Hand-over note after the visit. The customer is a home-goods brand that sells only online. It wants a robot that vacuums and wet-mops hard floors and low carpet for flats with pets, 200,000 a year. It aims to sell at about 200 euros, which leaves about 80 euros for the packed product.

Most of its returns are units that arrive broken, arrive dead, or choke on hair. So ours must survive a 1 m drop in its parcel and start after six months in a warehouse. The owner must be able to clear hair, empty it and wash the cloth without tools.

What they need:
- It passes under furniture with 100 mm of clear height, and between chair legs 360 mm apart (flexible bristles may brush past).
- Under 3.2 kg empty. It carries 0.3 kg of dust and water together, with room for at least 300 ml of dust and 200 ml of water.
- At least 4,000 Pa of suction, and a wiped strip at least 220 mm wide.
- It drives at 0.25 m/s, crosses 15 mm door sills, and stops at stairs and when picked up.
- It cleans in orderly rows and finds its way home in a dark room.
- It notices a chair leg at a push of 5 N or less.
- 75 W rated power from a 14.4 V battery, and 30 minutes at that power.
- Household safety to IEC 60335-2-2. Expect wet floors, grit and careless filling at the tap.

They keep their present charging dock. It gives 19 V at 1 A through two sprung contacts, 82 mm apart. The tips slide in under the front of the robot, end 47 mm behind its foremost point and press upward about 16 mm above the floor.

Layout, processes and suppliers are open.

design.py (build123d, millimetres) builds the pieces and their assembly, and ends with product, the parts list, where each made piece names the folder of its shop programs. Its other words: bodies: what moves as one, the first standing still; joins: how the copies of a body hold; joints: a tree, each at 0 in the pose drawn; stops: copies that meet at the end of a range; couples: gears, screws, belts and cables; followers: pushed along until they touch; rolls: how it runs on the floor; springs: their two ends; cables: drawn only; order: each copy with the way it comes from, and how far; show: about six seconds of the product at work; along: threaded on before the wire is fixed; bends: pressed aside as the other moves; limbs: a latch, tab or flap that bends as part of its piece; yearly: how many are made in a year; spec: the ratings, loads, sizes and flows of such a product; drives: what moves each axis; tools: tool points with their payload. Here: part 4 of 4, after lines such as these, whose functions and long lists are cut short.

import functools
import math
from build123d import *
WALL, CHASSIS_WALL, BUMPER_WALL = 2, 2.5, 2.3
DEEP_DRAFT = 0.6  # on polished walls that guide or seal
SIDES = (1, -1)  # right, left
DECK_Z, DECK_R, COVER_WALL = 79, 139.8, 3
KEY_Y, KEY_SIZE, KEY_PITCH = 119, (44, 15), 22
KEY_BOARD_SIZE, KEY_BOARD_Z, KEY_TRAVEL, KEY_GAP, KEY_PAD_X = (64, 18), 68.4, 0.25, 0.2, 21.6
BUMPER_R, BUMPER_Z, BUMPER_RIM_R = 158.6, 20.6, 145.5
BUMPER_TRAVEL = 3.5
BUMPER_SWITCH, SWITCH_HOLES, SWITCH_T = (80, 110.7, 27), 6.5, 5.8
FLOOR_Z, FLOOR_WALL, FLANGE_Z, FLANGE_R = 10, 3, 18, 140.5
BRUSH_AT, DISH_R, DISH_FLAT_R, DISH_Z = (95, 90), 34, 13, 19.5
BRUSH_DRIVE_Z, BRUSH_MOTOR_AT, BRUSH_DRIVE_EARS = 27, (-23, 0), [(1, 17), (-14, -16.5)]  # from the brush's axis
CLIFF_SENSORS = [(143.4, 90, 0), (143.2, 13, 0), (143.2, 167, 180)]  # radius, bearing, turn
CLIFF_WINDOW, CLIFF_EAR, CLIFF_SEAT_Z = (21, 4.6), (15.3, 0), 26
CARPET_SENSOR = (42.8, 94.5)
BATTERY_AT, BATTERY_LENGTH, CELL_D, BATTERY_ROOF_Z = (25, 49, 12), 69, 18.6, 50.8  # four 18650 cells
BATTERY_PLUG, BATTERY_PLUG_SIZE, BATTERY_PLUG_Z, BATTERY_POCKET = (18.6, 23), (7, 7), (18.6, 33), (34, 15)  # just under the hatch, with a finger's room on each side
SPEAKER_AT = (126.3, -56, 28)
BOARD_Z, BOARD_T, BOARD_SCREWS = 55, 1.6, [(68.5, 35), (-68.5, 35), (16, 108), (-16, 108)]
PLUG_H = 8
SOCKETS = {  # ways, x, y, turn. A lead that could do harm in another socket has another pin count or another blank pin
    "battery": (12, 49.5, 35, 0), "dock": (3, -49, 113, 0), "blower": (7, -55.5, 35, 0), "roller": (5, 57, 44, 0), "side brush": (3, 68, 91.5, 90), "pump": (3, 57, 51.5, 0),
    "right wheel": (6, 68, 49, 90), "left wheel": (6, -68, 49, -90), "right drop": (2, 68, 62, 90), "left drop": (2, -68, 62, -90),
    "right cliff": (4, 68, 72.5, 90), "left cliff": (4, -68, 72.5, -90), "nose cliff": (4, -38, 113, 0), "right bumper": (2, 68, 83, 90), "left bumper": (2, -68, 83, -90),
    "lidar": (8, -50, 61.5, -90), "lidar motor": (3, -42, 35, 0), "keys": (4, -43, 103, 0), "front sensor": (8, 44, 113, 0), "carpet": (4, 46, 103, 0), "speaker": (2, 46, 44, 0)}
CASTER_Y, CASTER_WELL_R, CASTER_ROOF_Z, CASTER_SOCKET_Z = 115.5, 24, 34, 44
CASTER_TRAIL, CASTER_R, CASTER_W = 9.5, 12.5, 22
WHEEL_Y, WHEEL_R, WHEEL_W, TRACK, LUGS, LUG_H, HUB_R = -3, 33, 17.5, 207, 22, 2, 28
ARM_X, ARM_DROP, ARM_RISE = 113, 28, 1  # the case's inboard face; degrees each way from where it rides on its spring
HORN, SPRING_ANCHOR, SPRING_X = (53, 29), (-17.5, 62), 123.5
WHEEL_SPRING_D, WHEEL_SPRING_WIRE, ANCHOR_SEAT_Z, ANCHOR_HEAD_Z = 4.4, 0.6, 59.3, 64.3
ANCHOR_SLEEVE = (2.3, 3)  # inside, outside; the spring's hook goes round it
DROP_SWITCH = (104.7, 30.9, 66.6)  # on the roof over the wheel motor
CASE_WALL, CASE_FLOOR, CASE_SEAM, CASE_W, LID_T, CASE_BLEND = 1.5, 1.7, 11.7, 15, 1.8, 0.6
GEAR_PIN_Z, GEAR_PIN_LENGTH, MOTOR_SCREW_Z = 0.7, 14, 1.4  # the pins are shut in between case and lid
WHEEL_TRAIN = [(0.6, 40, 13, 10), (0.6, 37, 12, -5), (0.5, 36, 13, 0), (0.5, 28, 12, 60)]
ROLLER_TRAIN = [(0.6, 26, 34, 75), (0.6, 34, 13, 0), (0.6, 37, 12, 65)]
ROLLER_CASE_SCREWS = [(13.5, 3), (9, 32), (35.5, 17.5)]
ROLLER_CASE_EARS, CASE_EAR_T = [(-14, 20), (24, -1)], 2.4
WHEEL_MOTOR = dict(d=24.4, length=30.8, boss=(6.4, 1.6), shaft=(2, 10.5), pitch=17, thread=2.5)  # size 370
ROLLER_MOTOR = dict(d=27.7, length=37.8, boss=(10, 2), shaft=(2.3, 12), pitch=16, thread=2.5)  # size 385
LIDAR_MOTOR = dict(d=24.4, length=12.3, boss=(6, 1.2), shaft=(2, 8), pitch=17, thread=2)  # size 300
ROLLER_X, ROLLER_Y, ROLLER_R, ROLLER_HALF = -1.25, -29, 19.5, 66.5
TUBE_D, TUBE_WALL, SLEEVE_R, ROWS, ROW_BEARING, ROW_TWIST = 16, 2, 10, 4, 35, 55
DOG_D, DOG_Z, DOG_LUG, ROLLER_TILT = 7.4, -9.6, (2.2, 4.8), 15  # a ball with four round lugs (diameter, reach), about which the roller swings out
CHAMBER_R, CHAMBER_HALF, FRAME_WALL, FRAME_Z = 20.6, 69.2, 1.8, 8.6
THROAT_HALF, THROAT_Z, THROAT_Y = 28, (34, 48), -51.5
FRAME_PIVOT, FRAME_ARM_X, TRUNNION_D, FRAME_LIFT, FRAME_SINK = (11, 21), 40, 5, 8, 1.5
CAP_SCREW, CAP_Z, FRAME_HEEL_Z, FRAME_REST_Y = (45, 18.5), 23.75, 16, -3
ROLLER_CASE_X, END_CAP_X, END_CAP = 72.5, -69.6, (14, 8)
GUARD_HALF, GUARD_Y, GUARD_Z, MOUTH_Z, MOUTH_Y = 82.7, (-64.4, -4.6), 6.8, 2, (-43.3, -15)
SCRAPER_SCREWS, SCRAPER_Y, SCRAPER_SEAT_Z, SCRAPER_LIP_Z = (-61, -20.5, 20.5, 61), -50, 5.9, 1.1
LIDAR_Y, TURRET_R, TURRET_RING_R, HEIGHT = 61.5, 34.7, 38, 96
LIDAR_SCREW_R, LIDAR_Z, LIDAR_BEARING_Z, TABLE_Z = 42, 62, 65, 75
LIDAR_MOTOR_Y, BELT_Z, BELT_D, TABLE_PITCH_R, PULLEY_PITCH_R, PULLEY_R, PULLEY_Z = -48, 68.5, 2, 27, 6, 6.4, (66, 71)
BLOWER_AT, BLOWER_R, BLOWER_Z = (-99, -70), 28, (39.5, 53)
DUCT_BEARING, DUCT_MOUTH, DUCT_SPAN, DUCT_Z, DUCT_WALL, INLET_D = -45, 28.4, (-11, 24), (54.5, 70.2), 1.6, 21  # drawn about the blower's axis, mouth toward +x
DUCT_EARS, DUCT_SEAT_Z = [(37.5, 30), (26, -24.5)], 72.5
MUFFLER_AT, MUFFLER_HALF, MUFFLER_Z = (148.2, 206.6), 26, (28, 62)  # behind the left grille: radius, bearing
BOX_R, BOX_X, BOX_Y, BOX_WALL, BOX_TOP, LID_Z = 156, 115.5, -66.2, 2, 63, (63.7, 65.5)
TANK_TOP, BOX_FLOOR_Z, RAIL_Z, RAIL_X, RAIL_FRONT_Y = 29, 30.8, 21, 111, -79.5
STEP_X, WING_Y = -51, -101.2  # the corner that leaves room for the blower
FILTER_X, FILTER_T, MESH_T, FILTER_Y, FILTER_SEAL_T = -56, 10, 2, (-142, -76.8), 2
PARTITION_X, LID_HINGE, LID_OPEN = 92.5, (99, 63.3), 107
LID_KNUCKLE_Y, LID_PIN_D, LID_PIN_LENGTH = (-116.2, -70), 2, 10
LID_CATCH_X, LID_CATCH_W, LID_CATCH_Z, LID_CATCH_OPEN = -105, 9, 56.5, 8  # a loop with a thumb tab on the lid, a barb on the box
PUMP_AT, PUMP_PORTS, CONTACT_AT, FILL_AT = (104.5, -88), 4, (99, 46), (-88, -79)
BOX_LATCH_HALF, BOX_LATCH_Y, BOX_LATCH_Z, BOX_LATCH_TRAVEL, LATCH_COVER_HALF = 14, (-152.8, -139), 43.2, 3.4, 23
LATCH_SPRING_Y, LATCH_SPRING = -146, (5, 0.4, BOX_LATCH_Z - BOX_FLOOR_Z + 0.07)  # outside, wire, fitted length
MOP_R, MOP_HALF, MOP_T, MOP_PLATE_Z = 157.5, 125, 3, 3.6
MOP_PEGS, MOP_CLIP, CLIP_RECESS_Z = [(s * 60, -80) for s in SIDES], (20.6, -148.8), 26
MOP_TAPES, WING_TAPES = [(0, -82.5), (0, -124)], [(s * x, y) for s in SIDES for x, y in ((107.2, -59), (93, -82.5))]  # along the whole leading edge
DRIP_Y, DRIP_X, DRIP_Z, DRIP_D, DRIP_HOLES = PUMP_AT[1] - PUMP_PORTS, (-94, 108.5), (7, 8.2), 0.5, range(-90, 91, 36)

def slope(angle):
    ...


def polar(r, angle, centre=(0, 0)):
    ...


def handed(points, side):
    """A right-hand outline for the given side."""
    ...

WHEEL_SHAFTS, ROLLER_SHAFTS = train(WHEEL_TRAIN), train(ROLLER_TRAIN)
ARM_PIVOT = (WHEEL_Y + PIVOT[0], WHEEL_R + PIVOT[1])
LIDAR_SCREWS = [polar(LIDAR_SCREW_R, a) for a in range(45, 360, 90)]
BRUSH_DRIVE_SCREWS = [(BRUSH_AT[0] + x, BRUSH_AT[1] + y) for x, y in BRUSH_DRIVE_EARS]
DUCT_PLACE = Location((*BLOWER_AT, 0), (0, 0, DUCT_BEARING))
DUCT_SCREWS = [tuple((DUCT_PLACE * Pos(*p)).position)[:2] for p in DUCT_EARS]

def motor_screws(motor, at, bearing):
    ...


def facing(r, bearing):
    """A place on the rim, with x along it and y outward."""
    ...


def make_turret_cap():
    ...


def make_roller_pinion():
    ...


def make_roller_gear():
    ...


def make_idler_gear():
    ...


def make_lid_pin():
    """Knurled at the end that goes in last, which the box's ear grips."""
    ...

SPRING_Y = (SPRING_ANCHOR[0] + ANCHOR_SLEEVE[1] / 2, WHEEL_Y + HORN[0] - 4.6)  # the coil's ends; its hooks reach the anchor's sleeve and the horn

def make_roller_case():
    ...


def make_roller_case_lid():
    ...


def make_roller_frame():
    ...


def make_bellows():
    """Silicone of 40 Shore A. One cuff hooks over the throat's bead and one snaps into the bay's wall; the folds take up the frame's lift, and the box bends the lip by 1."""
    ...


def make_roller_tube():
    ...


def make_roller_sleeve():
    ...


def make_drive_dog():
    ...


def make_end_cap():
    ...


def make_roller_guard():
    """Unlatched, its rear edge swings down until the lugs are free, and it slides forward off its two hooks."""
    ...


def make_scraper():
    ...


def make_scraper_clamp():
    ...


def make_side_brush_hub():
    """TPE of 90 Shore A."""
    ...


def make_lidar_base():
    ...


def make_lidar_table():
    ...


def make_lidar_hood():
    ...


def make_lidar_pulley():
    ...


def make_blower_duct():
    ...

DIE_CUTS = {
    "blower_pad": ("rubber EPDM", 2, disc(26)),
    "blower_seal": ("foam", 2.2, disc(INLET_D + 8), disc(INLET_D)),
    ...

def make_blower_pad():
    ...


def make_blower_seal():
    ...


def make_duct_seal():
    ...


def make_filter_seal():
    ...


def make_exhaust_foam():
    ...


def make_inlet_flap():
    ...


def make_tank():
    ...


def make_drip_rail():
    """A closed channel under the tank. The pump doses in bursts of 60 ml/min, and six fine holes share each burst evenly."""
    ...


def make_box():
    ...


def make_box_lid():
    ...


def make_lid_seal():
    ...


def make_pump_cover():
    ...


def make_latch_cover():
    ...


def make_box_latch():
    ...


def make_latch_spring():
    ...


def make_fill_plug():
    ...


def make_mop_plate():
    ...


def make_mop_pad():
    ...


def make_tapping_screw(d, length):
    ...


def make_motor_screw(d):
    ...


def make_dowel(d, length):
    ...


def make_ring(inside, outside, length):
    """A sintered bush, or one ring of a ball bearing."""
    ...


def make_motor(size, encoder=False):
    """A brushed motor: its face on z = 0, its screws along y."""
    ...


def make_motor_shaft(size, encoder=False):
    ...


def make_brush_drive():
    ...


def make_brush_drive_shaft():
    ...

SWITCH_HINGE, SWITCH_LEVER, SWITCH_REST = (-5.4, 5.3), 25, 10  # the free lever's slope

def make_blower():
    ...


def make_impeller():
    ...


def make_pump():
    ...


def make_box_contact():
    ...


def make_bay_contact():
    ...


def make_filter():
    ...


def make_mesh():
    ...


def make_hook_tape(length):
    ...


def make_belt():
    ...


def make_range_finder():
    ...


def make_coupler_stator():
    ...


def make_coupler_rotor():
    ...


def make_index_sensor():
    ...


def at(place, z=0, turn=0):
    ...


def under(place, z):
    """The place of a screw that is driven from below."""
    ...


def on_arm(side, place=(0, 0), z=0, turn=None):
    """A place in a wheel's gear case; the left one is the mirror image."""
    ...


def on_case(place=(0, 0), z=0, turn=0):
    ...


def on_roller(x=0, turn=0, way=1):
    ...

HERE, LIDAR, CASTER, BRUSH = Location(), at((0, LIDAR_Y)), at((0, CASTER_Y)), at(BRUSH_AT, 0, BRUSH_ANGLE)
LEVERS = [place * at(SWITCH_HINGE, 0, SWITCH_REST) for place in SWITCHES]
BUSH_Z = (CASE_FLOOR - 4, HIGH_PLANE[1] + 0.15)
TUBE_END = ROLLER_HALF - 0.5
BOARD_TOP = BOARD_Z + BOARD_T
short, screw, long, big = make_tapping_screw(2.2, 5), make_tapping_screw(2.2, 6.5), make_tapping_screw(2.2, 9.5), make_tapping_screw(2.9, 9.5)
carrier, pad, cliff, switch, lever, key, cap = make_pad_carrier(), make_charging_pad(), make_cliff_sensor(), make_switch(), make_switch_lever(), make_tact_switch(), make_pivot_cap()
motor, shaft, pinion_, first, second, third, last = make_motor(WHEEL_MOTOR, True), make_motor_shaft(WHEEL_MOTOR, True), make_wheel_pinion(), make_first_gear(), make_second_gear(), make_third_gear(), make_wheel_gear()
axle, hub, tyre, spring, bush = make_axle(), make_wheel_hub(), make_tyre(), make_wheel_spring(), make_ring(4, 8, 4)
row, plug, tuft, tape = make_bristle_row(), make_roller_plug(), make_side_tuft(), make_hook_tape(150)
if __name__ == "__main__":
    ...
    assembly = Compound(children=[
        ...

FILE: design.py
        *[on_arm(s, p, GEAR_PIN_Z) * make_dowel(2, GEAR_PIN_LENGTH) for s in SIDES for p in WHEEL_SHAFTS[1:-1]],  # Gear pin
        *[on_arm(s, p, MOTOR_SCREW_Z) * make_motor_screw(2.5) for s in SIDES for p in motor_screws(WHEEL_MOTOR, WHEEL_SHAFTS[-1], WHEEL_TRAIN[-1][3])],  # Motor screw
        *[Location((s * SPRING_X, SPRING_Y[0], SPRING_ANCHOR[1]), (-90, 0, 0)) * spring for s in SIDES],  # Wheel spring
        *[at((s * SPRING_X, SPRING_ANCHOR[0]), ANCHOR_HEAD_Z) * make_tapping_screw(2.2, 13) for s in SIDES],  # Anchor screw
        *[at((s * SPRING_X, SPRING_ANCHOR[0]), ANCHOR_SEAT_Z) * make_ring(*ANCHOR_SLEEVE, ANCHOR_HEAD_Z - ANCHOR_SEAT_Z) for s in SIDES],  # Anchor sleeve
        HERE * make_roller_frame(),  # Roller frame-1
        *[at((s * CAP_SCREW[0], CAP_SCREW[1]), CAP_Z) * cap for s in SIDES],  # Pivot cap
        *[at((s * CAP_SCREW[0], CAP_SCREW[1]), CAP_Z + 2) * screw for s in SIDES],  # Cap screw
        HERE * make_bellows(),  # Bellows-1
        on_case() * make_roller_case(),  # Roller gear case-1
        on_case() * make_roller_case_lid(),  # Roller gear lid-1
        *[on_case(p, CASE_W) * long for p in ROLLER_CASE_SCREWS],  # Gear lid screw
        *[on_case(p, 2.4) * long for p in ROLLER_CASE_EARS],  # Gear case screw
        on_case(ROLLER_SHAFTS[3], 0, ROLLER_TRAIN[-1][3]) * make_motor(ROLLER_MOTOR),  # Roller motor-1
        on_case(ROLLER_SHAFTS[3]) * make_motor_shaft(ROLLER_MOTOR),  # Roller motor shaft-1
        on_case(ROLLER_SHAFTS[3], 0, ROLLER_SHAFTS[3][2]) * make_roller_pinion(),  # Roller pinion-1
        on_case(ROLLER_SHAFTS[2], 0, ROLLER_SHAFTS[2][2]) * third,  # Third gear-3
        on_case(ROLLER_SHAFTS[1], 0, ROLLER_SHAFTS[1][2]) * make_idler_gear(),  # Idler gear-1
        on_case() * make_roller_gear(),  # Roller gear-1
        on_case() * axle,  # Axle-3
        on_case(turn=-90) * make_drive_dog(),  # Drive dog-1
        *[on_case(z=z) * bush for z in BUSH_Z],  # Axle bush
        *[on_case(p, GEAR_PIN_Z) * make_dowel(2, GEAR_PIN_LENGTH) for p in ROLLER_SHAFTS[1:-1]],  # Gear pin
        *[on_case(p, MOTOR_SCREW_Z) * make_motor_screw(2.5) for p in motor_screws(ROLLER_MOTOR, ROLLER_SHAFTS[-1], ROLLER_TRAIN[-1][3])],  # Motor screw
        on_roller(-TUBE_END) * make_roller_tube(),  # Roller tube-1
        on_roller() * make_roller_sleeve(),  # Roller sleeve-1
        *[on_roller(0, 360 * k / ROWS) * row for k in range(ROWS)],  # Bristle row
        *[on_roller(s * TUBE_END, 0, s) * plug for s in SIDES],  # Roller plug
        on_roller(14 - TUBE_END, 0, -1) * make_dowel(3, 22),  # Roller pin-1
        on_roller(END_CAP_X - ROLLER_X, 0, -1) * make_end_cap(),  # Roller end cap-1
        on_roller(END_CAP_X - ROLLER_X, 0, -1) * make_ring(3.04, 6, 4),  # Roller bush-1
        HERE * make_roller_guard(),  # Roller guard-1
        at((ROLLER_X, 0)) * make_scraper(),  # Scraper-1
        at((ROLLER_X, 0)) * make_scraper_clamp(),  # Scraper clamp-1
        *[under((ROLLER_X + x, SCRAPER_Y), SCRAPER_SEAT_Z - 2.1) * screw for x in SCRAPER_SCREWS],  # Scraper screw
        at(BRUSH_AT) * make_brush_drive(),  # Side brush drive-1
        BRUSH * make_brush_drive_shaft(),  # Side brush shaft-1
        *[at(p, BRUSH_DRIVE_Z + 2) * screw for p in BRUSH_DRIVE_SCREWS],  # Brush drive screw
        BRUSH * make_side_brush_hub(),  # Side brush hub-1
        *[BRUSH * Rot(0, 0, 120 * k) * tuft for k in range(3)],  # Side tuft
        LIDAR * make_turret_cap(),  # Turret cap-1
        LIDAR * make_lidar_base(),  # Lidar base-1
        *[LIDAR * under(p, LIDAR_Z) * big for p in LIDAR_SCREWS],  # Lidar screw
        LIDAR * Pos(0, 0, LIDAR_BEARING_Z) * make_ring(20, 23.8, 7),  # Lidar bearing inner ring-1
        LIDAR * Pos(0, 0, LIDAR_BEARING_Z) * make_ring(23.9, 32, 7),  # Lidar bearing outer ring-1
        LIDAR * make_lidar_table(),  # Lidar turntable-1
        LIDAR * make_range_finder(),  # Range finder-1
        LIDAR * make_lidar_hood(),  # Lidar hood-1
        LIDAR * make_coupler_stator(),  # Coupler stator-1
        LIDAR * make_coupler_rotor(),  # Coupler rotor-1
        LIDAR * make_index_sensor(),  # Index sensor-1
        LIDAR * at((0, LIDAR_MOTOR_Y), LIDAR_Z, 90) * make_motor(LIDAR_MOTOR),  # Lidar motor-1
        LIDAR * at((0, LIDAR_MOTOR_Y), LIDAR_Z) * make_motor_shaft(LIDAR_MOTOR),  # Lidar motor shaft-1
        *[LIDAR * at(p, LIDAR_Z + WALL) * make_motor_screw(2) for p in motor_screws(LIDAR_MOTOR, (0, LIDAR_MOTOR_Y), 90)],  # Lidar motor screw
        LIDAR * at((0, LIDAR_MOTOR_Y)) * make_lidar_pulley(),  # Lidar pulley-1
        LIDAR * make_belt(),  # Lidar belt-1
        at(BLOWER_AT, BLOWER_Z[0] - 4.1) * make_blower_pad(),  # Blower pad-1
        at(BLOWER_AT) * make_blower(),  # Blower-1
        at(BLOWER_AT) * make_impeller(),  # Impeller-1
        facing(*MUFFLER_AT) * Pos(0, DIE_CUTS["exhaust_foam"][1]) * Rot(90, 0, 0) * make_exhaust_foam(),  # Exhaust foam-1
        at(BLOWER_AT, DUCT_Z[0] - DIE_CUTS["blower_seal"][1]) * make_blower_seal(),  # Blower seal-1
        DUCT_PLACE * make_blower_duct(),  # Blower duct-1
        DUCT_PLACE * Plane.YZ.offset(DUCT_MOUTH).location * make_duct_seal(),  # Duct seal-1
        *[at(p, DUCT_SEAT_Z + DUCT_WALL) * screw for p in DUCT_SCREWS],  # Duct screw
        HERE * make_bay_contact(),  # Bay contact-1
        HERE * make_box(),  # Dust box-1
        HERE * make_tank(),  # Tank-1
        HERE * make_drip_rail(),  # Drip rail-1
        *[at(p, FLOOR_Z) * make_ring(3, 5, 4) for p in MOP_PEGS],  # Peg bush
        HERE * make_box_lid(),  # Box lid-1
        Pos(0, 0, LID_Z[0] - 1) * make_lid_seal(),  # Lid seal-1
        *[Location((LID_HINGE[0], y, LID_HINGE[1]), (turn, 0, 0)) * make_lid_pin() for y, turn in ((BOX_Y - 0.2, 90), (LID_KNUCKLE_Y[0] - 3.6, -90))],  # Lid pin
        Pos(FILTER_X, 0) * make_filter(),  # Filter-1
        Plane.YZ.offset(FILTER_X - FILTER_SEAL_T).location * make_filter_seal(),  # Filter seal-1
        Pos(FILTER_X + FILTER_T, 0) * make_mesh(),  # Prefilter-1
        Location((ROLLER_X, BOX_Y - BOX_WALL - 0.21, THROAT_Z[0] + 9), (90 - DEEP_DRAFT, 0, 0)) * make_inlet_flap(),  # Inlet flap-1
        at(PUMP_AT) * make_pump(),  # Pump-1
        HERE * make_box_contact(),  # Box contact-1
        HERE * make_pump_cover(),  # Pump cover-1
        HERE * make_box_latch(),  # Box latch-1
        at((0, LATCH_SPRING_Y), BOX_FLOOR_Z) * make_latch_spring(),  # Latch spring-1
        HERE * make_latch_cover(),  # Latch cover-1
        at(FILL_AT, BOX_FLOOR_Z, 180) * make_fill_plug(),  # Fill plug-1
        HERE * make_mop_plate(),  # Mop plate-1
        *[at(p, MOP_T) * tape for p in MOP_TAPES],  # Hook tape
        *[at(p, MOP_T) * make_hook_tape(30) for p in WING_TAPES],  # Wing tape
        HERE * make_mop_pad(),  # Mop pad-1
    ])


# ================================================================ Product
UP, DOWN, RIGHT, LEFT, FRONT, REAR = [0, 0, 1], [0, 0, -1], [1, 0, 0], [-1, 0, 0], [0, 1, 0], [0, -1, 0]
SHELL, BLACK, SMOKED, WHITE, ORANGE = "#48484a plastic", "#222224 plastic", "#2b2b2e plastic", "white plastic", "#f0703c plastic"
ACETAL = "acetal (POM)"


def copies(piece, first, last=None):
    """Copies 1 to first, or first to last."""
    return [f"{piece}-{k}" for k in (range(first, last + 1) if last else range(1, first + 1))]


def put(names, way=None, travel=30, **more):
    step = {"put": [names] if isinstance(names, str) else names, **more}
    return step | {"from": way, "travel": travel} if way else step


def group(name, way, travel, *steps, **more):
    return [{"group": name, "steps": [s for step in steps for s in (step if isinstance(step, list) else [step])]}, put("@" + name, way, travel, **more)]


def made(material, finish, *names, **more):
    return {name: {"folder": name.lower().replace(" ", "_"), "material": material, "finish": finish, **more} for name in names}


def standard(size, *names):
    return {name: {"bought": size} for name in names}


def unit(name, sold_as, material, finish, grams, **more):
    return {name: {"bought": sold_as, "material": material, "finish": finish, "grams": grams, **more}}


def motor_unit(name, sold_as, size, grams):
    threads = [{"male": False, "d": size["thread"], "pitch": {2: 0.4, 2.5: 0.45}[size["thread"]], "from": [x, y, 0], "to": [x, y, -3]} for x, y in motor_screws(size, (0, 0), 0)]
    return unit(name, sold_as, "steel", "zinc steel", grams, threads=threads) | unit(name + " shaft", sold_as, "steel", "steel", round(size["length"] / 30, 1))


def hinge(name, on, place, axis, span=None, **more):
    return {"name": name, "type": "hinge", "on": on, "moves": name, "at": list(place), "axis": axis, **({"range": span} if span else {}), **more}


def slide(name, on, place, axis, span, **more):
    return hinge(name, on, place, axis, span, **more) | {"type": "slide"}


def meshes(joints, gears, stages):
    """The couples of a gear train, from its output back to its motor."""
    return [{"follows": joints[k + 1], "drive": joints[k], "ratio": -driven / driving, "between": [gears[k + 1], gears[k]]} for k, (_, driven, driving, _) in enumerate(stages)]


pieces = (
    made("ABS", SHELL, "Top cover", "Bumper", "Lower strip", "Turret cap")
    | made("PC-ABS", BLACK, "Chassis", "Upper shell", "Lidar base", "Lidar turntable")
    | made("ABS", BLACK, "Battery hatch", "Pad carrier", "Right wheel cover", "Left wheel cover", "Wheel hub", "Roller frame", "Roller guard", "Scraper clamp",
           "Blower duct", "Box latch", "Mop plate", "Lidar hood", "Roller plug")
    | made("PA6-GF30", BLACK, "Right arm", "Left arm", "Right arm lid", "Left arm lid", "Roller gear case", "Roller gear lid")
    | made("PC", SMOKED, "Key cap", "Dust box", "Tank", "Box lid", "Pump cover", "Latch cover", "Drip rail") | made("PC", "#101012 plastic", "Front window", "Plug shield")
    | made(ACETAL, WHITE, "Wheel pinion", "Roller pinion", "Second gear", "Wheel gear", "Idler gear", "Drive dog")
    | made("PA6", WHITE, "First gear", "Third gear", "Roller gear") | made("PA6", BLACK, "Caster roller")
    | made(ACETAL, BLACK, "Caster fork", "Pivot cap", "Roller end cap")
    | made("TPE", "black rubber", "Tyre", "Side brush hub") | made("ABS", ORANGE, "Roller tube") | made("rubber EPDM", "#f0703c rubber", "Roller sleeve")
    | made("rubber EPDM", "black rubber", "Scraper", "Blower pad", "Inlet flap") | made("silicone", "grey rubber", "Fill plug", "Bellows")
    | made("foam", "black foam", "Blower seal", "Duct seal", "Battery pad", "Lid seal", "Filter seal", "Key pad") | made("foam", "grey foam", "Exhaust foam")
    | made("fabric", "#8c8c8c fabric", "Mop pad")
    | made("cold-heading steel C10C", "nickel", "Axle", "Caster stem", "Arm pin", "Caster pin") | made("brass C360", "brass", "Lidar pulley") | made("brass C260", "nickel", "Charging pad")
    | made("stainless spring steel 301", "stainless steel", "Right leaf spring", "Left leaf spring", flexible=True)
    | made("spring steel", "steel", "Wheel spring") | made("stainless steel 304", "stainless steel", "Latch spring", "Lid pin") | made("FR4", "green", "Main board", "Key board")
    | standard("TAPPING 1.9x9.5", "Switch screw") | standard("TAPPING 2.2x5", "Leaf screw") | standard("TAPPING 2.2x9.5", "Arm screw", "Gear lid screw", "Gear case screw") | standard("TAPPING 2.2x13", "Long module screw", "Anchor screw")
    | standard("TAPPING 2.2x6.5", "Roof screw", "Key board screw", "Hatch screw", "Sensor screw", "Cliff screw", "Strip screw", "Module screw", "Cap screw", "Scraper screw", "Brush drive screw", "Duct screw")
    | standard("TAPPING 2.9x9.5", "Cover screw", "Board screw", "Lidar screw")
    | standard("ISO7045 M2.5x4", "Motor screw") | standard("ISO7045 M2x4", "Lidar motor screw")  # both with a locking patch
    | standard("DIN6799 4", "Caster clip")
    | standard("ISO2338 2x14", "Gear pin") | standard("ISO2338 3x22", "Roller pin")
    | standard("BEARING 6804", "Lidar bearing inner ring", "Lidar bearing outer ring")
    | unit("Anchor sleeve", "brass spacer 2.3 x 3 x 5", "brass", "brass", 0.12)
    | unit("Axle bush", "sintered bronze bush 4 x 8 x 4", "sintered bronze", "bronze", 1) | unit("Roller bush", "sintered bronze bush 3 x 6 x 4", "sintered bronze", "bronze", 0.6)
    | motor_unit("Wheel motor", "brushed DC motor 370, 12 V, 6000 rpm, 0.02 N m at 1.3 A stalled, with knurled shaft and Hall encoder", WHEEL_MOTOR, 58)
    | motor_unit("Roller motor", "brush roller motor, 385 can, 12 V, 9500 rpm, 0.8 A, with knurled shaft", ROLLER_MOTOR, 75)
    | motor_unit("Lidar motor", "turntable motor, 300 can, 5 V, 0.1 A, with knurled shaft", LIDAR_MOTOR, 22)
    | unit("Side brush drive", "side brush gear motor 12 V 2 W, 50:1, 150 rpm", "ABS", BLACK, 50) | unit("Side brush shaft", "side brush gear motor 12 V 2 W, 50:1, 150 rpm", ACETAL, WHITE, 2)
    | unit("Blower", "brushless fan motor in its volute, 14.4 V 40 W, 36000 rpm, 5000 Pa, with driver", "PBT-GF30", BLACK, 95)
    | unit("Impeller", "brushless fan motor in its volute, 14.4 V 40 W, 36000 rpm, 5000 Pa, with driver", "PBT-GF30", "grey plastic", 22)
    | unit("Battery", "lithium-ion pack 4S1P 18650, 14.4 V 3200 mAh, with protection board and thermistor", "PVC", "blue plastic", 210)
    | unit("Battery connector", "keyed 4-way wire-to-wire connector with panel flange, 3 mm pitch, 12.5 A a pin", "PA6", BLACK, 1.5)
    | unit("Switch", "subminiature microswitch with long lever, 13 x 6, 1 A", "PBT-GF30", BLACK, 0.5)
    | unit("Switch lever", "subminiature microswitch with long lever, 13 x 6, 1 A", "stainless steel 301", "stainless steel", 0.2)
    | unit("Key switch", "tact switch 6 x 6 x 4.3", "PA6", BLACK, 0.15) | unit("Key plunger", "tact switch 6 x 6 x 4.3", "PA6", BLACK, 0.04)
    | unit("Speaker", "voice prompt speaker, 28 mm, 8 ohm, 1 W", "steel", "zinc steel", 5.5)
    | unit("Cliff sensor", "infrared cliff sensor 3.3 V", "PC", SMOKED, 2) | unit("Carpet sensor", "ultrasonic carpet sensor 10 mm, 300 kHz, with its own driver and logic output, 3.3 V", "aluminium", BLACK, 2)
    | unit("Front sensor", "line laser obstacle sensor with dock receiver, 5 V 0.5 W", "PC", BLACK, 20)
    | unit("Range finder", "laser triangulation range finder, class 1, 5 V 1 W", "PC", BLACK, 16) | unit("Index sensor", "slotted photo-interrupter, 2 mm gap, 3.3 V", "PC", BLACK, 0.2)
    | unit("Coupler stator", "rotary power coil with optical data link, 5 V 1.5 W", "ferrite", "copper", 4) | unit("Coupler rotor", "rotary power coil with optical data link, 5 V 1.5 W", "ferrite", "copper", 3)
    | unit("Lidar belt", "round drive belt 2 mm, endless, 200 long", "polyurethane", "black rubber", 0.75, flexible=True)
    | unit("Pump", "micro diaphragm water pump 5 V 0.5 W with check valve, ABS housing", "ABS", WHITE, 14)
    | unit("Box contact", "two-pole contact block, gold-plated pads", "PBT-GF30", BLACK, 0.6) | unit("Bay contact", "two-pole spring-pin connector, 2 mm stroke, pressed 1.5", "PBT-GF30", BLACK, 0.9)
    | unit("Filter", "pleated HEPA filter cartridge in an ABS frame", "ABS", WHITE, 11) | unit("Prefilter", "nylon mesh screen in its frame", "PA6", "grey plastic", 2)
    | unit("Bristle row", "tufted nylon brush strip", "nylon bristle", "black", 2.5) | unit("Side tuft", "nylon bristle bundle", "nylon bristle", "#9a9a9a plastic", 0.4)
    | unit("Peg bush", "EPDM tube 3 x 5, cut 4 long", "rubber EPDM", "black rubber", 0.06)
    | unit("Hook tape", "hook-and-loop tape 16 wide, hook side self-adhesive", "fabric", "black", 1) | unit("Wing tape", "hook-and-loop tape 16 wide, cut 30 long, hook side self-adhesive", "fabric", "black", 0.2)
    | unit("Two-way plug", "JST PH 2-way header with keyed plug, 2 A", "PA6", WHITE, 0.3) | unit("Four-way plug", "JST PH 4-way header with keyed plug, 2 A", "PA6", WHITE, 0.5)
    | unit("Three-way plug", "JST PH 3-way header with keyed plug, 2 A", "PA6", WHITE, 0.4) | unit("Five-way plug", "JST PH 5-way header with keyed plug, 2 A", "PA6", WHITE, 0.6)
    | unit("Seven-way plug", "JST PH 7-way header with keyed plug, 2 A", "PA6", WHITE, 0.8) | unit("Eight-way plug", "JST PH 8-way header with keyed plug, 2 A", "PA6", WHITE, 0.9)
    | unit("Six-way plug", "JST PH 6-way header with keyed plug, 2 A", "PA6", WHITE, 0.7) | unit("Twelve-way plug", "JST PH 12-way header with keyed plug, 2 A a pin", "PA6", WHITE, 1.3))

PLUG_PIECES = {2: "Two-way plug", 3: "Three-way plug", 4: "Four-way plug", 5: "Five-way plug", 6: "Six-way plug", 7: "Seven-way plug", 8: "Eight-way plug", 12: "Twelve-way plug"}
PLUGS = [name for ways, piece in PLUG_PIECES.items() for name in copies(piece, sum(s[0] == ways for s in SOCKETS.values()))]
ROLLER_PARTS = ["Roller tube-1", "Roller sleeve-1", *copies("Bristle row", ROWS), *copies("Roller plug", 2), "Roller pin-1"]
TAPES = copies("Hook tape", 2) + copies("Wing tape", 4)
bodies = {
    "frame": ["Chassis-1"],
    "bumper": ["Bumper-1", "Front window-1", "Lower strip-1", *copies("Strip screw", 8)],
    "keys": ["Key cap-1"],
    "caster swivel": ["Caster fork-1", "Caster pin-1", "Caster stem-1", "Caster clip-1"],
    "caster roller": ["Caster roller-1"],
    "roller frame": ["Roller frame-1", "Roller gear case-1", "Roller gear lid-1", *copies("Gear lid screw", 3), *copies("Gear case screw", 2), "Roller motor-1",
                     *copies("Axle bush", 5, 6), *copies("Gear pin", 7, 8), *copies("Motor screw", 5, 6), "Roller end cap-1", "Roller bush-1", "Roller guard-1", "Scraper-1",
                     "Scraper clamp-1", *copies("Scraper screw", 4)],
    "roller": [*ROLLER_PARTS, "Roller gear-1", "Axle-3", "Drive dog-1"],  # the dog's lugs drive the plug with 3 degrees of play
    "roller idler": ["Idler gear-1"],
    "roller first gear": ["Third gear-3"],
    "roller rotor": ["Roller motor shaft-1", "Roller pinion-1"],
    "side brush": ["Side brush shaft-1", "Side brush hub-1", *copies("Side tuft", 3)],
    "lidar": ["Lidar turntable-1", "Lidar bearing outer ring-1", "Range finder-1", "Lidar hood-1", "Coupler rotor-1"],
    "lidar rotor": ["Lidar motor shaft-1", "Lidar pulley-1"],
    "impeller": ["Impeller-1"],
    "box": ["Dust box-1", "Tank-1", *copies("Lid pin", 2), "Filter-1", "Filter seal-1", "Prefilter-1", *copies("Peg bush", 2), "Inlet flap-1", "Pump-1", "Box contact-1", "Pump cover-1", "Latch spring-1", "Latch cover-1",
            "Fill plug-1", "Drip rail-1", "Mop plate-1", *TAPES, "Mop pad-1"],
    "box latch": ["Box latch-1"],
    "box lid": ["Box lid-1", "Lid seal-1"]}
joints = [
    slide("bumper", "frame", (0, BUMPER_R, 45), REAR, [0, BUMPER_TRAVEL]),  # hit on one side, it swings about the other peg, or goes 2 sideways and 1 back
    slide("keys", "frame", (0, KEY_Y, DECK_Z), DOWN, [0, KEY_GAP + KEY_TRAVEL], holds_by=["Key pad-1", "Key cap-1"]),  # the cap rocks, and works one switch at a time
    hinge("caster swivel", "frame", (0, CASTER_Y, CASTER_ROOF_Z), UP),
    hinge("caster roller", "caster swivel", (0, CASTER_Y - CASTER_TRAIL, CASTER_R), LEFT),
    hinge("roller frame", "frame", (0, *FRAME_PIVOT), LEFT, [-FRAME_SINK, FRAME_LIFT], holds_by="load"),  # on a hard floor its weight takes it down, and presses the bristles 1 and the lip 0.3
    *[hinge(name, "roller frame", on_case(p, 7).position, LEFT) for name, p in zip(("roller", "roller idler", "roller first gear", "roller rotor"), ROLLER_SHAFTS)],
    hinge("side brush", "frame", (*BRUSH_AT, DISH_Z), UP),
    hinge("lidar", "frame", (0, LIDAR_Y, BELT_Z), UP),
    hinge("lidar rotor", "frame", (0, LIDAR_Y + LIDAR_MOTOR_Y, BELT_Z), UP),
    hinge("impeller", "frame", (*BLOWER_AT, BLOWER_Z[0]), UP),
    slide("box", "frame", (0, -110, RAIL_Z), REAR, [0, 110], comes_out=True, after={"box latch": BOX_LATCH_TRAVEL}),
    slide("box latch", "box", (0, LATCH_SPRING_Y, BOX_TOP), DOWN, [0, BOX_LATCH_TRAVEL]),
    hinge("box lid", "box", (LID_HINGE[0], -93, LID_HINGE[1]), FRONT, [0, LID_OPEN], after={"box latch": BOX_LATCH_TRAVEL, "box": 110, "lid catch": LID_CATCH_OPEN},
          holds_by=["Box lid-1", "Dust box-1"])]
stops = [{"joint": "bumper", "at": end, "between": [name, "Chassis-1"]} for end, name in ((0, "Lower strip-1"), (BUMPER_TRAVEL, "Bumper-1"))]

stops += [{"joint": "keys", "at": 0, "between": ["Key cap-1", "Top cover-1"]}, {"joint": "keys", "at": KEY_GAP + KEY_TRAVEL, "between": ["Key cap-1", "Key board-1"]}]
stops += [{"joint": "roller frame", "at": end, "between": ["Roller frame-1", name]} for end, name in ((-FRAME_SINK, "Chassis-1"), (FRAME_LIFT, "Upper shell-1"))]
stops += [{"joint": "box latch", "at": 0, "between": ["Box latch-1", "Latch cover-1"]}, {"joint": "box latch", "at": BOX_LATCH_TRAVEL, "between": ["Box latch-1", "Dust box-1"]},
          {"joint": "box lid", "at": LID_OPEN, "between": ["Box lid-1", "Pump cover-1"]}]
couples = meshes(["roller", "roller idler", "roller first gear", "roller rotor"], ["Roller gear-1", "Idler gear-1", "Third gear-3", "Roller pinion-1"], ROLLER_TRAIN)
couples.append({"follows": "lidar rotor", "drive": "lidar", "between": ["Lidar pulley-1", "Lidar turntable-1"], "belt": "Lidar belt-1"})
springs = [{"copy": "Latch spring-1", "from": ["box", [0, LATCH_SPRING_Y, BOX_FLOOR_Z]], "to": ["box latch", [0, LATCH_SPRING_Y, BOX_LATCH_Z]]}]
drives = [{"joint": "roller", "by": ["Roller motor-1", "Roller motor shaft-1"], "rated": 0.04, "peak": 0.2, "speed": 7800},
          {"joint": "side brush", "by": ["Side brush drive-1", "Side brush shaft-1"], "rated": 0.03, "peak": 0.12, "speed": 900},
          {"joint": "lidar", "by": ["Lidar motor-1", "Lidar motor shaft-1"], "rated": 0.0024, "peak": 0.01, "speed": 1800},
          {"joint": "impeller", "by": ["Blower-1", "Impeller-1"], "rated": 0.008, "peak": 0.02, "speed": 216000}]
followers = []
joins = [[a, b, how] for how, pairs in {
    # What carries torque or could walk out is knurled; the bushes and the plain pins are shut in by their neighbours
    "press": [("Caster stem-1", "Caster fork-1"), ("Caster pin-1", "Caster fork-1"), ("Roller pinion-1", "Roller motor shaft-1"), ("Roller gear-1", "Axle-3"), ("Drive dog-1", "Axle-3"),
              ("Axle bush-5", "Roller gear case-1"), ("Axle bush-6", "Roller gear lid-1"), ("Gear pin-7", "Roller gear case-1"), ("Gear pin-8", "Roller gear case-1"),
              ("Lidar pulley-1", "Lidar motor shaft-1"), ("Roller pin-1", "Roller plug-2"), ("Roller bush-1", "Roller end cap-1"), *[("Dust box-1", name) for name in ["Lid pin-1", "Lid pin-2", "Fill plug-1"]],
              *[("Mop plate-1", name) for name in copies("Peg bush", 2)]],
    "snap": [("Roller guard-1", "Roller frame-1"), ("Mop plate-1", "Tank-1"), ("Caster clip-1", "Caster stem-1"), ("Side brush hub-1", "Side brush shaft-1"),
             ("Bellows-1", "Chassis-1"), *[(name, "Roller sleeve-1") for name in copies("Bristle row", ROWS)]],
    "weld": [("Front window-1", "Bumper-1"), ("Tank-1", "Dust box-1"), ("Drip rail-1", "Tank-1"), ("Pump cover-1", "Dust box-1"), ("Latch cover-1", "Dust box-1")],  # ultrasonic
    "glue": [*[("Chassis-1", name) for name in [*copies("Pad carrier", 2), "Carpet sensor-1", "Battery connector-1", "Speaker-1", "Blower pad-1", "Exhaust foam-1"]],
             *zip(copies("Charging pad", 2), copies("Pad carrier", 2)), *[("Key board-1", name) for name in copies("Key pad", 2)],
             ("Plug shield-1", "Upper shell-1"), ("Battery pad-1", "Battery-1"), ("Blower seal-1", "Blower duct-1"), ("Duct seal-1", "Blower duct-1"),
             *[("Roller tube-1", name) for name in ["Roller sleeve-1", *copies("Roller plug", 2)]],
             *[("Lidar base-1", name) for name in ("Lidar bearing inner ring-1", "Coupler stator-1", "Index sensor-1")],
             *[("Lidar turntable-1", name) for name in ("Lidar bearing outer ring-1", "Range finder-1", "Lidar hood-1", "Coupler rotor-1")],
             *[("Dust box-1", name) for name in ("Inlet flap-1", "Pump-1", "Box contact-1")],  # the pump's sealant also closes the holes round its ports
             ("Lid seal-1", "Box lid-1"), ("Filter seal-1", "Filter-1"), *[("Tank-1", name) for name in copies("Peg bush", 2)], *[(name, "Mop plate-1") for name in TAPES]],
    "sew": [(name, "Mop pad-1") for name in TAPES],  # the hooks hold the pad's loops, and it peels off for washing
    "overmould": [("Side brush hub-1", name) for name in copies("Side tuft", 3)],
    "solder": [*[(name, "Main board-1") for name in PLUGS], *[(name, "Key board-1") for name in copies("Key switch", 2)]]}.items() for a, b in pairs]
wheel_steps = []

for n, (s, side) in enumerate(zip(SIDES, ("right", "left")), 1):
    case, lid, cover = (f"{side.title()} {piece}-1" for piece in ("arm", "arm lid", "wheel cover"))
    pins, lid_screws, face_screws = copies("Gear pin", 3 * n - 2, 3 * n), copies("Arm screw", 4 * n - 3, 4 * n), copies("Motor screw", 2 * n - 1, 2 * n)
    inner_bush, outer_bush = copies("Axle bush", 2 * n - 1, 2 * n)
    shafts = [f"{side} {name}" for name in ("wheel", "third gear", "second gear", "first gear", "rotor")]
    gears = [f"{piece}-{n}" for piece in ("Wheel gear", "Third gear", "Second gear", "First gear", "Wheel pinion")]
    out, inward = [s, 0, 0], [-s, 0, 0]
    bodies[f"{side} arm"] = [case, lid, f"Wheel motor-{n}", inner_bush, outer_bush, *pins, *lid_screws, *face_screws]
    bodies |= {name: [gear] for name, gear in zip(shafts, gears)}
    bodies[shafts[0]] += [f"Axle-{n}", f"Wheel hub-{n}", f"Tyre-{n}"]
    bodies[shafts[-1]].append(f"Wheel motor shaft-{n}")
    joints.append(hinge(f"{side} arm", "frame", (s * ARM_X, *ARM_PIVOT), RIGHT, [-ARM_RISE, ARM_DROP], lifted=True))  # the springs carry 18 N of the weight; caster and mop share the rest
    joints += [hinge(name, f"{side} arm", on_arm(s, p, 7).position, LEFT) for name, p in zip(shafts, WHEEL_SHAFTS)]
    stops += [{"joint": f"{side} arm", "at": -ARM_RISE, "between": [case, "Chassis-1"]}, {"joint": f"{side} arm", "at": ARM_DROP, "between": [case, cover]}]
    couples += meshes(shafts, gears, WHEEL_TRAIN)
    drives.append({"joint": shafts[0], "by": [f"Wheel motor-{n}", f"Wheel motor shaft-{n}"], "rated": 0.15, "peak": 0.6, "speed": 510})
    springs += [{"copy": f"Wheel spring-{n}", "from": ["frame", [s * SPRING_X, *SPRING_ANCHOR]], "to": [f"{side} arm", [s * SPRING_X, WHEEL_Y + HORN[0], WHEEL_R + HORN[1]]]}]
    for name, k, pusher in ((f"{side} bumper switch", n, "Bumper-1"), (f"{side} drop switch", n + 2, case)):
        bodies[name] = [f"Switch lever-{k}"]
        joints.append(hinge(name, "frame", LEVERS[k - 1].position, [0, 0, -s], [0, SWITCH_REST]))
        followers.append({"joint": name, "between": [f"Switch lever-{k}", pusher], "toward": -1})
    bodies[f"{side} key"] = [f"Key plunger-{n}"]
    joints.append(slide(f"{side} key", "frame", (s * KEY_PITCH / 2, KEY_Y, KEY_BOARD_Z + BOARD_T + 3), DOWN, [0, KEY_TRAVEL]))
    followers.append({"joint": f"{side} key", "between": [f"Key plunger-{n}", "Key cap-1"], "toward": -1})
    joins += [[a, b, "press"] for a, b in [(inner_bush, case), (outer_bush, lid), *[(p, case) for p in pins], (gears[-1], f"Wheel motor shaft-{n}"), (gears[0], f"Axle-{n}"),
                                           (f"Wheel hub-{n}", f"Axle-{n}"), (f"Arm pin-{n}", cover)]] + [[f"Tyre-{n}", f"Wheel hub-{n}", "overmould"]]
    wheel_steps += group(
        f"{side} wheel module", DOWN, 70,
        put(case), put([inner_bush, *pins], out, 16), put([f"Wheel motor-{n}", f"Wheel motor shaft-{n}"], inward, 14), put(face_screws, out, 14), put(gears[4], out, 12),
        put([gears[3], gears[1]], out, 14), put(gears[2], out, 14), group(f"{side} axle", out, 30, put(f"Axle-{n}"), put(gears[0], out, 16)),
        group(f"{side} lid", out, 8, put(lid), put(outer_bush, inward, 6)), put(lid_screws, out, 12),
        group(f"{side} wheel", inward, 20, put(f"Wheel hub-{n}"), put(f"Tyre-{n}", inward, 20)),  # the tyre is moulded on
        put(cover, DOWN, 20), put(f"Arm pin-{n}", inward, 32))

order = [
    put("Chassis-1"),
    *[step for n in (1, 2) for step in group(f"pad {n}", DOWN, 16, put(f"Pad carrier-{n}"), put(f"Charging pad-{n}", DOWN, 10))],
    put([*copies("Cliff sensor", 3), "Carpet sensor-1", "Speaker-1", "Bay contact-1", "Battery connector-1", "Right leaf spring-1", "Left leaf spring-1"], UP, 60), put(copies("Leaf screw", 2) + copies("Cliff screw", 3), UP, 50),
    *group("caster", DOWN, 40, put("Caster fork-1"), put("Caster stem-1", UP, 10), group("caster roller", DOWN, 22, put("Caster roller-1"), put("Caster pin-1", RIGHT, 28))),
    put("Caster clip-1", FRONT, 8), put("Front sensor-1", UP, 40), put(copies("Sensor screw", 2), UP, 35),
    put(["Side brush drive-1", "Side brush shaft-1"], UP, 65), put(copies("Brush drive screw", 2), UP, 50),
    *wheel_steps, put(copies("Long module screw", 4) + copies("Module screw", 2), DOWN, 22),
    put(copies("Anchor sleeve", 2), UP, 15), put(copies("Anchor screw", 2), UP, 20), put(copies("Wheel spring", 2), UP, 15),
    *[put([f"Switch-{k}", f"Switch lever-{k}"], UP, 50) for k in range(1, 5)], put(copies("Switch screw", 4), UP, 50),
    *group("roller module", UP, 75,
           put("Roller frame-1"),
           group("roller drive", RIGHT, 60, put("Roller gear case-1"), put(["Axle bush-5", "Gear pin-7", "Gear pin-8"], RIGHT, 16), put(["Roller motor-1", "Roller motor shaft-1"], LEFT, 14),
                 put(copies("Motor screw", 5, 6), RIGHT, 14), put("Roller pinion-1", RIGHT, 12), put("Third gear-3", RIGHT, 14), put("Idler gear-1", RIGHT, 14),
                 group("roller axle", RIGHT, 30, put("Axle-3"), put("Roller gear-1", RIGHT, 16)), group("gear lid", RIGHT, 8, put("Roller gear lid-1"), put("Axle bush-6", LEFT, 6)),
                 put(copies("Gear lid screw", 3), RIGHT, 12), put("Drive dog-1", LEFT, 12)),
           put(copies("Gear case screw", 2), RIGHT, 24)),
    put(copies("Pivot cap", 2), path=[[0, 0, 8], [0, 5, 0], [0, 0, 45]]), put(copies("Cap screw", 2), UP, 55), put("Bellows-1", REAR, 100),
    put("Blower pad-1", UP, 40), put(["Blower-1", "Impeller-1"], UP, 40), put("Exhaust foam-1", [*polar(1, MUFFLER_AT[1]), 0], 10),
    *group("duct", UP, 25, put("Blower duct-1"), put("Blower seal-1", DOWN, 5), put("Duct seal-1", [*polar(1, DUCT_BEARING), 0], 6)), put(copies("Duct screw", 2), UP, 10),
    *group("main board", UP, 25, put("Main board-1"), put(PLUGS, UP, 10)), put(copies("Board screw", 4), UP, 22),
    put("Upper shell-1", UP, 30), put("Plug shield-1", UP, 20),  # stuck on once the top cover's leads are plugged in
    *group("top", UP, 75,
           put("Top cover-1"), put("Key cap-1", DOWN, 20), group("keys", DOWN, 20, put("Key board-1"), *[put([f"Key switch-{n}", f"Key plunger-{n}"], UP, 6) for n in (1, 2)], put(copies("Key pad", 2), UP, 8)), put(copies("Key board screw", 2), DOWN, 20),
           put("Turret cap-1", DOWN, 45),
           group("lidar", DOWN, 45, put("Lidar base-1"), put(["Coupler stator-1", "Index sensor-1"], UP, 16), put(["Lidar motor-1", "Lidar motor shaft-1"], DOWN, 12),
                 put(copies("Lidar motor screw", 2), UP, 12), put("Lidar pulley-1", UP, 10), put(["Lidar bearing inner ring-1", "Lidar bearing outer ring-1"], UP, 14),
                 group("lidar head", UP, 14, put("Lidar turntable-1"), put("Coupler rotor-1", DOWN, 12), put("Range finder-1", UP, 6), put("Lidar hood-1", UP, 18)),
                 put("Lidar belt-1", in_place="wound")),  # the endless belt is stretched over both wheels
           put(copies("Lidar screw", 4), DOWN, 20)),
    put(copies("Cover screw", 6) + copies("Roof screw", 2), DOWN, 70),
    *group("bumper", FRONT, 180, put("Bumper-1"), put("Front window-1", REAR, 15)), put("Lower strip-1", DOWN, 14), put(copies("Strip screw", 8), DOWN, 14),
    *group("battery", DOWN, 45, put("Battery-1"), put("Battery pad-1", UP, 5)), put("Battery hatch-1", DOWN, 10), put(copies("Hatch screw", 4), DOWN, 12),
    *group("roller", None, 0, put("Roller tube-1"), put("Roller sleeve-1", RIGHT, 135), *[put(f"Bristle row-{k + 1}", [0, *polar(1, 360 * k / ROWS - 90 + ROW_BEARING - ROW_TWIST / 2)], 20) for k in range(ROWS)],
           put("Roller plug-1", RIGHT, 18), put("Roller plug-2", LEFT, 18), put("Roller pin-1", LEFT, 18), group("end cap", LEFT, 10, put("Roller end cap-1"), put("Roller bush-1", RIGHT, 6)),
           turn={"at": [ROLLER_CASE_X + DOG_Z, ROLLER_Y, ROLLER_R], "axis": REAR, "angle": ROLLER_TILT}, path=[[-8, 0, -8 * slope(ROLLER_TILT)], [0, 0, -40]]),
    *group("guard", None, 0, put("Roller guard-1"), put("Scraper-1", DOWN, 8), put("Scraper clamp-1", DOWN, 8), put(copies("Scraper screw", 4), DOWN, 10),
           turn={"at": [0, GUARD_Y[1] - 1.2, FRAME_Z], "axis": RIGHT, "angle": 3}, path=[[0, 0.9, 0], [0, 0, -24]]),
    *group("side brush", DOWN, 20, put(copies("Side tuft", 3)), put("Side brush hub-1", UP, 12)),  # the hub is moulded round the tufts
    *group("box", REAR, 110,
           put("Tank-1"), put([*copies("Peg bush", 2), "Drip rail-1"], DOWN, 8), put("Dust box-1", UP, 10), put(["Pump-1", "Latch spring-1", "Fill plug-1", "Inlet flap-1"], UP, 52), put("Box contact-1", FRONT, 8), put("Box latch-1", UP, 22),
           put(["Latch cover-1", "Pump cover-1"], UP, 10), group("filter", UP, 36, put("Filter-1"), put("Filter seal-1", LEFT, 5)), put("Prefilter-1", UP, 36),
           group("lid", UP, 10, put("Box lid-1"), put("Lid seal-1", DOWN, 5)), put("Lid pin-1", FRONT, 12), put("Lid pin-2", REAR, 14),
           group("mop", DOWN, 18, put("Mop plate-1"), put(TAPES, DOWN, 4), put("Mop pad-1", DOWN, 4)))]


def core(spots, colour, d, moving=None):
    """A wire through corners, each rounded; its last point lies on the body that moves."""
    ways = [(b - a).normalized() for a, b in zip(spots, spots[1:])]
    through = [(spots[0], ways[0])]
    for spot, way, onward in zip(spots[1:], ways, ways[1:]):
        leg = 3.3 * d * slope(way.get_angle(onward) / 2)
        through += [(spot - way * leg, way), (spot + onward * leg, onward)]
    through.append((spots[-1], ways[-1]))
    on = ["frame"] * (len(through) - 1) + [moving or "frame"] if len(spots) > 2 else [moving] * 2
    return {"d": d, "finish": f"{colour} rubber", "through": [[body, [round(v, 2) for v in p], [round(v, 3) for v in w]] for body, (p, w) in zip(on, through)]}


def lead(corners, d=0.9, moving=None, colours=("red", "black")):
    """The supply and return cores of a lead, side by side. Its signal cores run between them"""
    spots = [Vector(c) for c in corners]
    ways = [(b - a).normalized() for a, b in zip(spots, spots[1:])]
    sides = [ways[0].cross(ways[1] if len(ways) > 1 else Vector(UP)).normalized() * (0.52 * d * (len(colours) - 1))]
    shifts = sides[:]
    for way, onward in zip(ways, ways[1:]):  # the pair keeps its lie through each bend
        sides.append(sides[-1].rotate(Axis((0, 0, 0), way.cross(onward)), way.get_angle(onward)))
        shifts.append(sides[-2] - way * (sides[-2].dot(way + onward) / way.dot(way + onward)))
    return [core([p + shift * s for p, shift in zip(spots, shifts + sides[-1:])], colour, d, moving) for s, colour in zip(SIDES, colours)]


def plugged(socket, level, plan, *rest, **more):
    """A lead that rises from its plug, runs level through the points of plan and goes on through the rest."""
    _, x, y, _ = SOCKETS[socket]
    return lead([(x, y, BOARD_TOP + PLUG_H), *[(*p, level) for p in [(x, y), *plan]], *rest], **more)


# Rails: VBAT, 12 to 16.8 V from the pack through a 7.5 A fuse and the main switch, 5.2 A in work and 9.5 A for a moment on a 10 A plug;
#   5 V, 2 A from a step-down converter that VBAT or the dock feeds; 3.3 V, 0.6 A from a linear regulator.
# The power key closes the main switch and the controller holds it; switched off, the pack gives under 0.1 mA.
# The dock's 19 V, 1 A comes through the two pads and the "dock" plug to a charger that runs by itself: 0.7 A to 16.8 V, with a precharge that wakes a flat pack.
# The controller holds the 12 V motors to 12 V by pulse width.
# Wheel motors: an H-bridge each on VBAT, 1.3 A stalled; their Hall encoders on 3.3 V; "right wheel" and "left wheel".
# Roller motor: an H-bridge on VBAT that limits it to 3.3 A, on two pins a pole; "roller". Side brush motor: a low-side transistor, shunt and 0.75 A resettable fuse; "side brush".
# Blower: VBAT, 2.8 A, with speed input and tachometer, to its own driver; "blower". Pump and lidar motor: low-side transistors on 5 V; "pump" and "lidar motor".
# Range finder and front sensor: 5 V through a load switch, and a serial line each; "lidar" (through the coupler) and "front sensor". Cliff, carpet and index sensors: 3.3 V, to the controller's inputs.
# Bumper switches, drop switches and keys: inputs with pull-ups. A wheel that has dropped 23 of its 25 mm, or the power key, stops every drive. Speaker: an amplifier on 5 V.
# Plugs: switches and speaker 2 ways, 3.3 V sensors and keys 4, roller 5, wheels 6, blower 7, laser sensors 8. Dock, side brush and the two 5 V motors have 3 ways,
#   and each kind leaves another pin blank, so that a swapped lead closes no circuit.
# The leads to the top cover and the wheel modules have a loop of slack to plug them by
LOW, HIGH = 69.5, 71  # two levels between the plugs and the upper shell
leads = [
    plugged("battery", 70.9, [(49.5, BATTERY_PLUG[1])], (49.5, BATTERY_PLUG[1], 53), (*BATTERY_PLUG, 53), (*BATTERY_PLUG, BATTERY_PLUG_Z[1] + WALL + 2), d=1.6),
    lead([(*BATTERY_PLUG, BATTERY_PLUG_Z[0]), (*BATTERY_PLUG, 13.2), (31.5, BATTERY_PLUG[1], 13.2), (31.5, BATTERY_PLUG[1], 29), (31.5, BATTERY_AT[1] - CELL_D, 29)], d=1.6),  # long enough to plug in with the pack outside
    plugged("dock", LOW, [(-49, 122.5)], (-49, 122.5, 38), (-51.8, 113, 38), (-51.8, 113, 24.7), d=1.3, colours=["red"]),
    plugged("dock", HIGH, [(-45, 123)], (-45, 123, 50), (-34, 101, 50), (30.2, 101, 50), (30.2, 113, 38), (30.2, 113, 24.7), d=1.3, colours=["black"]),
    plugged("blower", LOW + 0.7, [(-56, 20), (-82, -10)], (-82, -10, 49), (-82, -47.8, 49), d=1.3),
    plugged("roller", LOW, [(58.5, 16), (20, 4.3)], (20, 4.3, 46.3), (32.2, 4.3, 46.3), d=1.3, moving="roller frame"),
    plugged("side brush", LOW, [(94, 90)], (94, 90, 46), (84.2, 90, 46)),
    plugged("pump", HIGH, [(64, 44), (62, 20), (80, -10), (80, -50), (99, -50)], (99, -50, 46), (99, -60, 46)),
    lead([(101.5, BOX_Y - 6, 46), (101.5, -82.2, 46)], moving="box"),
    plugged("speaker", HIGH, [(52, 20), (76, -12), (76, -47), (115, -48.5)], (115, -48.5, SPEAKER_AT[2])),
    plugged("nose cliff", LOW, [(-38, 123)], (-38, 123, 50), (-29, 140.5, 41), (-29, 140.5, 25), (-10.5, CLIFF_SENSORS[0][0], 25)),
    plugged("front sensor", LOW, [(40, 136)], (40, 136, 52), (27, 136, 52)),
    plugged("carpet", LOW, [(57.5, 101)], (57.5, 101, 40), (*CARPET_SENSOR, 40), (*CARPET_SENSOR, 21.5)),
    plugged("keys", KEY_BOARD_Z + BOARD_T + 0.45, [(-21, 103), (-21, 112.5)]),
    plugged("lidar", LOW, [(-40, LIDAR_Y)], (-40, LIDAR_Y, 60.5), (0, LIDAR_Y, 60.5), (0, LIDAR_Y, LIDAR_Z + WALL), d=0.8),
    plugged("lidar", LOW - 1, [(-41, 63)], (-33, 63, 64.6), (-23, 63, 64.6), d=0.8),
    plugged("lidar motor", LOW, [(-42, 13.5)], (-42, 13.5, 48.4), (-8.3, 13.5, 48.4))]
for s, side in zip(SIDES, ("right", "left")):
    leads += [
        plugged(f"{side} wheel", LOW, handed([(84, 49), (79.2, 34)], s), (s * 79.2, 37.5, 48.7), moving=f"{side} arm"),
        plugged(f"{side} drop", HIGH, handed([(88, 56), (88, 40)], s), (s * 88, 27, DROP_SWITCH[2]), (s * (DROP_SWITCH[0] - 5.4), 27, DROP_SWITCH[2])),
        plugged(f"{side} cliff", HIGH, handed([(126, 68), (139.5, 32.2)], s), (s * 139.5, 32.2, CLIFF_SEAT_Z + 2)),
        plugged(f"{side} bumper", HIGH, handed([(85, 83), (85, 106.5)], s), (s * 85, 106.5, BUMPER_SWITCH[2] + 0.6))]
cables = [wire for wires in leads for wire in wires]

product = {
    "name": "Robot vacuum and mop",
    "yearly": 200000,
    "pieces": pieces, "bodies": bodies, "joins": joins, "joints": joints, "stops": stops, "couples": couples, "followers": followers, "springs": springs, "drives": drives,
    "cables": cables, "order": order,
    "bends": [["Right leaf spring-1", "Bumper-1"], ["Left leaf spring-1", "Bumper-1"], ["Bellows-1", "Dust box-1"], *[[name, "Key cap-1"] for name in copies("Key pad", 2)],
              ["Bellows-1", "Roller frame-1"]],  # its front cuff is hooked over the throat's bead and goes with it
    "limbs": [{"name": "inlet flap", "of": "Inlet flap-1", "box": [[-31, -12, -1], [31, 6, 2]], "at": [ROLLER_X, BOX_Y - BOX_WALL - 0.4, THROAT_Z[1] + 1], "axis": LEFT, "range": [0, 70]},  # glued along its top; suction lifts the rest
              {"name": "lid catch", "of": "Box lid-1", "box": [[LID_CATCH_X - LID_CATCH_W, WING_Y, LID_CATCH_Z - 4], [LID_CATCH_X + LID_CATCH_W, WING_Y + 5, LID_Z[0] - 0.2]],
               "at": [LID_CATCH_X, WING_Y + 0.9, LID_Z[0] - 0.2], "axis": RIGHT, "range": [0, LID_CATCH_OPEN]}],
    "rolls": {"along": FRONT, "wheels": [["right wheel", "Tyre-1"], ["left wheel", "Tyre-2"], ["caster roller", "Caster roller-1"]]},
    "tools": [{"on": "Dust box-1", "at": [0, -105, 30], "payload_kg": 0.3}],  # a full tank and the dust
    "spec": {"size": [None, None, HEIGHT], "grams": 2800, "volts": 14.4, "watts": 75,
             "flows": [{"of": "water", "bar": 0.05, "in": [0, -110, 20], "out": [DRIP_HOLES[0], DRIP_Y, 9.1], "bore": 1.5},
                       {"of": "air", "bar": 0.05, "in": [ROLLER_X, THROAT_Y - 4, sum(THROAT_Z) / 2], "out": [BLOWER_AT[0] - 30, BLOWER_AT[1] + 17.5, sum(BLOWER_Z) / 2], "open": {"inlet flap": 70}}]},
    "show": [{"move": {"lidar": 360, "side brush": 180, "roller": 360, "impeller": 720}, "seconds": 1, "steady": True},
             {"move": {"roll": 300, "lidar": 1440, "side brush": 900, "roller": 1800, "impeller": 3600}, "seconds": 2.5, "steady": True},
             {"move": {"bumper": BUMPER_TRAVEL, "roller frame": FRAME_LIFT, "lidar": 1620, "side brush": 1020, "roller": 2040, "impeller": 4080}, "seconds": 0.4, "steady": True},
             {"move": {"roll": 150, "bumper": 0, "roller frame": 0, "caster swivel": 180, "lidar": 2160, "side brush": 1440, "roller": 2880, "impeller": 5760}, "seconds": 1.6, "steady": True}]}
